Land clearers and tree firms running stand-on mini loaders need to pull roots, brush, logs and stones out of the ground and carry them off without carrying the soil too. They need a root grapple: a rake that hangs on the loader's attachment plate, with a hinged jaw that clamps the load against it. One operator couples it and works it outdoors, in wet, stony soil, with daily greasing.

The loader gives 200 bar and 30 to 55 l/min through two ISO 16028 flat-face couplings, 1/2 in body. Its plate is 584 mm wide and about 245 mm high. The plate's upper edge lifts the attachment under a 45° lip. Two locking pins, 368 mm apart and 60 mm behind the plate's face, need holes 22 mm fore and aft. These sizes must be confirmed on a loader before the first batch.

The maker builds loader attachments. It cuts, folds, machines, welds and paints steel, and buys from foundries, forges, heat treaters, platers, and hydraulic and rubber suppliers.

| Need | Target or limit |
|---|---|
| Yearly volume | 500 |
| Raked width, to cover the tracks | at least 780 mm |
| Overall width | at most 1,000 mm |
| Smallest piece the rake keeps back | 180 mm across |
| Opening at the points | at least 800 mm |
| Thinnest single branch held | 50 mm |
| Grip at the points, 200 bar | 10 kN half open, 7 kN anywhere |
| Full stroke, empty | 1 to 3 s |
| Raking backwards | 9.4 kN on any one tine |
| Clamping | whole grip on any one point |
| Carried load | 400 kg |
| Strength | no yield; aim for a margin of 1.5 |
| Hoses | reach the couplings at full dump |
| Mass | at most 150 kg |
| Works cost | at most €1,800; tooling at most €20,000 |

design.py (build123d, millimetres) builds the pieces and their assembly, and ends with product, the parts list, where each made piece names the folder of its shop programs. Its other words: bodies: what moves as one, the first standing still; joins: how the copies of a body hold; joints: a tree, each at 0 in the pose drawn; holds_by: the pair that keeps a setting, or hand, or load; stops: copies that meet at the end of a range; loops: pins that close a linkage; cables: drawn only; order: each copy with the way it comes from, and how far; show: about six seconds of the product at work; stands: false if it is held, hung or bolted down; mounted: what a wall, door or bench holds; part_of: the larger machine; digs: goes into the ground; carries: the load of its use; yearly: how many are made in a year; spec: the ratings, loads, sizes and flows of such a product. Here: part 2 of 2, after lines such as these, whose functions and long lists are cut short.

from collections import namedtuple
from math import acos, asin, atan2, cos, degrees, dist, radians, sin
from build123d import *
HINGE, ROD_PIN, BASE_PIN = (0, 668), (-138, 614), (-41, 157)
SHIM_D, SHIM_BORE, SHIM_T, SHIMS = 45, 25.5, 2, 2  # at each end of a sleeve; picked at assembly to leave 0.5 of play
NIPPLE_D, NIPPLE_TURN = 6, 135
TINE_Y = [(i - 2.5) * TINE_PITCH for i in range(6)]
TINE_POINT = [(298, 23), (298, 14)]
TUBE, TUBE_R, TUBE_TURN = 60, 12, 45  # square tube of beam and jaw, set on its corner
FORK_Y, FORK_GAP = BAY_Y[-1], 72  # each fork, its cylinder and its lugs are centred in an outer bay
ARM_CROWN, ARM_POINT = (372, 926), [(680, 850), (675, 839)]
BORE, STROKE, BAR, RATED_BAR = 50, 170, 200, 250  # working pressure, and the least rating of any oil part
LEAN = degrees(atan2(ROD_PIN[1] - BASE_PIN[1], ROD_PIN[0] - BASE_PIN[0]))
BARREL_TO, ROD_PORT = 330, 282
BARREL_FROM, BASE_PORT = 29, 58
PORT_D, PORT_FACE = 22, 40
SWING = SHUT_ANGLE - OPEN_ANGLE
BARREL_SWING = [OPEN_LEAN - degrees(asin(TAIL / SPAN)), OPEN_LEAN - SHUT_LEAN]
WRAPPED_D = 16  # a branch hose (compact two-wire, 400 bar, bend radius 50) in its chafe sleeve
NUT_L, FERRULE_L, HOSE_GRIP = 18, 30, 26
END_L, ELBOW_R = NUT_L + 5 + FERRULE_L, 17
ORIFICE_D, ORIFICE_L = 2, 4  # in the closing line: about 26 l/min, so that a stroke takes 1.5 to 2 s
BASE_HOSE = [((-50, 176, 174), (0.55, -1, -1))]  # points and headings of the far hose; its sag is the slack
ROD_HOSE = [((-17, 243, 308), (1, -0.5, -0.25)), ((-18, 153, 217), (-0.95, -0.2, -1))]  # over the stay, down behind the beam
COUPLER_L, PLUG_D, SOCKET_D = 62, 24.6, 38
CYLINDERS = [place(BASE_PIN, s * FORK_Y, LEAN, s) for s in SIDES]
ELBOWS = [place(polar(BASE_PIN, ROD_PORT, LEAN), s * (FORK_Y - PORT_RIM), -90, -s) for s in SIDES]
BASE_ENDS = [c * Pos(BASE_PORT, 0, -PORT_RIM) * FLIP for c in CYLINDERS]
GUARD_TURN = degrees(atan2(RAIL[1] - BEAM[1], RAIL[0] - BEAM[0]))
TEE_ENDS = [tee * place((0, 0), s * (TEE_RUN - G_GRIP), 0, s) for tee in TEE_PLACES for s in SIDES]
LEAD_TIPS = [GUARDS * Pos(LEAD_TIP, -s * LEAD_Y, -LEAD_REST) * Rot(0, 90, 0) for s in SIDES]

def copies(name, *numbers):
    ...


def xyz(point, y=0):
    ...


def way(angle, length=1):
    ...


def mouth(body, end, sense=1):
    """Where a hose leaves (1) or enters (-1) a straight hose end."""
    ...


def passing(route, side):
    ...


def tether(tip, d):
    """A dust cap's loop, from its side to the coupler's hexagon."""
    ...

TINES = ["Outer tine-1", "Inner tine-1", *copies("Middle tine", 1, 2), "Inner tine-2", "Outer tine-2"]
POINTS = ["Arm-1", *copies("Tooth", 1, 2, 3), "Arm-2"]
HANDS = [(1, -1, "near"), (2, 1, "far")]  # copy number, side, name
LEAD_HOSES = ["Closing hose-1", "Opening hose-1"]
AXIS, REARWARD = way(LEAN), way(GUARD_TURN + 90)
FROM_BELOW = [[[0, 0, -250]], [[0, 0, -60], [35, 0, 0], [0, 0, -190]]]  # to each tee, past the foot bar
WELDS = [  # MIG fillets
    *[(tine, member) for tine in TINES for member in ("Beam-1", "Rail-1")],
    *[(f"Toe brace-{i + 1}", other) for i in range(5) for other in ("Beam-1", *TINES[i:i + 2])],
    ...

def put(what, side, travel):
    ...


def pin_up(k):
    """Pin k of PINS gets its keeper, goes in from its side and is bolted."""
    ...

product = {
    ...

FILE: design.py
    "joins": [*[[a, b, "weld"] for a, b in WELDS],
              *[[f"Bush-{k}", f"Sleeve-{(k + 1) // 2}", "press"] for k in (1, 2, 3, 4)],  # sold sprung open, drawn as pressed in
              *[[f"Lead end-{k}", LEAD_HOSES[1 - k % 2], "crimp"] for k in (1, 2, 3, 4)],
              *[[half, hose, "clamp"] for half in copies("Clamp half", 1, 2) for hose in LEAD_HOSES],
              ["Plug cap-1", "Coupler plug-1", "press"], ["Socket cap-1", "Coupler socket-1", "press"]],

    "joints": [
        {"name": "jaw", "type": "hinge", "on": "rake", "moves": "jaw", "at": xyz(HINGE), "axis": [0, 1, 0], "range": [0, SWING],
         "holds_by": ["Cylinder barrel-1", "Cylinder rod-1"]},  # held by oil that the loader's centred valve shuts in both cylinders
        *[{"name": f"{hand} swing", "type": "hinge", "on": "rake", "moves": f"{hand} barrel", "at": xyz(BASE_PIN, s * FORK_Y),
           "axis": [0, 1, 0], "range": BARREL_SWING} for n, s, hand in HANDS],
        *[{"name": f"{hand} ram", "type": "slide", "on": f"{hand} barrel", "moves": f"{hand} rod", "at": xyz(ROD_PIN, s * FORK_Y),
           "axis": AXIS, "range": [0, STROKE], "holds_by": [f"Cylinder barrel-{n}", f"Cylinder rod-{n}"]}  # by the same oil
          for n, s, hand in HANDS],
    ],
    "loops": [{"between": [f"{hand} rod", "jaw"], "at": xyz(ROD_PIN, s * FORK_Y), "axis": [0, 1, 0]} for n, s, hand in HANDS],
    "stops": [{"joint": "jaw", "at": end, "between": [f"Cylinder rod-{n}", f"Cylinder barrel-{n}"]} for end in (0, SWING) for n in (1, 2)],
    "cables": [  # the four branch hoses flex as the barrels swing; they carry the oil and are crimped to their ends before fitting
        *[{"d": WRAPPED_D, "finish": "black rubber", "through": [
            mouth(f"{hand} barrel", BASE_ENDS[n - 1]), *passing(BASE_HOSE, s), mouth("rake", TEE_ENDS[n - 1], -1)]} for n, s, hand in HANDS],
        *[{"d": WRAPPED_D, "finish": "black rubber", "through": [
            [f"{hand} barrel", (ELBOWS[n - 1] * Pos(ELBOW_R + FERRULE_L - 1, 0, NUT_L + ELBOW_R)).position, [0, 0, -1]],
            *passing(ROD_HOSE, s), mouth("rake", TEE_ENDS[n + 1], -1)]} for n, s, hand in HANDS],
        tether(LEAD_TIPS[0], PLUG_D), tether(LEAD_TIPS[1], SOCKET_D),
    ],
    "order": [  # both weldments are built in jigs that set the plates along the tubes
        {"put": ["Beam-1"]},
        put("Toe brace-3", [1, 0, 0], 300),
        *[put(f"Middle tine-{n}", [0, s, 0], 400) for n, s, hand in HANDS],
        put(copies("Toe brace", 2, 4), [1, 0, 0], 300),
        put(copies("Stay", 1, 2), way(TUBE_TURN + 90), 200),
        *[put(f"Inner tine-{n}", [0, s, 0], 400) for n, s, hand in HANDS],
        *[put(copies("Lug", 2 * n - 1, 2 * n), [0, s, 0], 200) for n, s, hand in HANDS],
        put("Rail-1", [0, 1, 0], 900),
        put(copies("Toe brace", 1, 5), [1, 0, 0], 300),
        put([*copies("Guard", 1, 2), "Hose guard-1"], way(GUARD_TURN - 90), 300), put("Clamp base-1", REARWARD, 100),
        *[put(f"Outer tine-{n}", [0, s, 0], 50) for n, s, hand in HANDS],
        {"group": "mount", "steps": [{"put": ["Mount plate-1"]}, *[put(f"Side rib-{n}", [0, s, 0], 30) for n, s, hand in HANDS],
                                     put("Tee bracket-1", [1, 0, 0], 30)]},
        {"put": ["@mount"], "path": [[0, 0, -30], [-200, 0, 0]]},
        put("Foot bar-1", [0, 0, -1], 100),
        {"group": "jaw", "steps": [
            {"put": ["Cross tube-2"]},
            *[put(tooth, [0, 1, 0], 700) for tooth in POINTS[1:4]], put("Tie strip-1", [0, 1, 0], 700),
            put(copies("Rib", 1, 2), [-1, 0, 0], 100), put("Cross tube-1", [-1, 0, 0], 100),
            *[step for n, s, hand in HANDS for step in (
                {"group": f"{hand} cheek", "steps": [{"put": [f"Cheek-{n}"]}, put(f"Boss-{2 * n}", [0, s, 0], 30)]},
                put(f"@{hand} cheek", [0, s, 0], 120),
                {"group": f"{hand} arm", "steps": [{"put": [f"Arm-{n}"]}, put(f"Boss-{2 * n - 1}", [0, -s, 0], 30)]},
                put(f"@{hand} arm", [0, s, 0], 50), put(f"Sleeve-{n}", [0, s, 0], 200))],
            *[{"put": [f"Bush-{k}"], "path": [[0, 30 * s, 0], [0, 0, -300]]} for k, s in ((1, -1), (2, 1), (3, -1), (4, 1))],
            put(copies("Grease nipple", 1, 2), way(NIPPLE_TURN), 200)]},
        *[{"put": [f"Tee-{n}"], "path": FROM_BELOW[n - 1]} for n in (2, 1)],
        put(copies("Tee nut", 1, 2), [0, 0, 1], 100), put("Restrictor-1", [0, 0, 1], 100),
        put("Clamp half-1", REARWARD, 100),
        *[step for n in (1, 2) for step in (
            {"group": f"lead {n}", "steps": [{"put": [LEAD_HOSES[n - 1]]}, put(f"Lead end-{n}", [0, 0, -1], 40),
                                             put(f"Lead end-{n + 2}", way(GUARD_TURN, -1), 40)]},
            {"put": [f"@lead {n}"], "path": [[0, 0, 200], [-25, 0, 90], [-400, 0, 0]]})],
        *[put(part, REARWARD, 100) for part in ("Clamp half-2", "Clamp cover-1", "Clamp bolt-1")],
        *[{"put": [part], "path": [way(GUARD_TURN, -15), [400, 0, 0]]} for part in ("Coupler plug-1", "Coupler socket-1", "Plug cap-1", "Socket cap-1")],
        put("@jaw", [0, 0, 1], 300),
        *[put(copies("Shim", *range(i + 1, 4 * SHIMS + 1, SHIMS)), [-1, 0, 0], 100) for i in range(SHIMS)],
        *pin_up(1), *pin_up(2),
        *[step for n, s, hand in HANDS for step in (
            {"group": f"{hand} cylinder", "steps": [
                {"put": [f"Cylinder barrel-{n}", f"Cylinder rod-{n}"]},
                put(f"Grease nipple-{n + 2}", AXIS, 30), put(f"Grease nipple-{n + 4}", way(LEAN, -1), 30),
                put([f"Hose elbow-{n}", f"Hose end-{n}"], [0, -s, 0], 30)]},
            {"put": [f"@{hand} cylinder"], "path": [[0, 0, 85], [-250, 0, 0]]}, *pin_up(n + 2), *pin_up(n + 4))],
        *[{"put": [f"Hose end-{2 * line + n + 2}"], "path": [[0, 15 * s, 0], *FROM_BELOW[line]]} for line in (1, 0) for n, s, hand in HANDS],
    ],
    "show": [{"move": {"jaw": SWING}, "seconds": 2.5}, {"move": {"jaw": 0}, "seconds": 2}, {"move": {"jaw": SWING / 2}, "seconds": 1.5}],
    "spec": {
        "size": [None, 902, 926], "grams": 143400,
        "work": [{"drive": "near ram", "by": "fluid", "out": "jaw", "travel": 79, "newtons": 2.4e6, "rated": 39000}],  # each of the two
        "loads": [*[{"in": f"Cylinder barrel-{n}", "bar": RATED_BAR} for n in (1, 2)],
                  # the whole grip of both cylinders on one point; the tines take its reaction, not the mount
                  {"on": "Tooth-2", "newtons": 16500, "way": way(105), "at": xyz(ARM_POINT[1])},
                  # raking backwards under down pressure, with a root on one tine
                  {"on": "Outer tine-2", "newtons": 9400, "way": way(32), "at": xyz(TINE_POINT[1], TINE_Y[-1])}],
        "flows": [{"of": "oil", "bar": BAR, "bore": bore, "in": (tip * Pos(0, 0, -40)).position, "out": (cylinder * Pos(port, 0, -PORT_FACE)).position}
                  for tip, port, bore in zip(LEAD_TIPS, (BASE_PORT, ROD_PORT), (ORIFICE_D, 4)) for cylinder in CYLINDERS],
    },
    "carries": [{"on": TINES, "newtons": 4000}],
    "stands": False, "mounted": ["Mount plate-1"],  # it hangs on the loader's plate; parked, it rests on its tines and the mount's heel
    "part_of": "mini skid steer loader", "digs": TINES + POINTS,
}
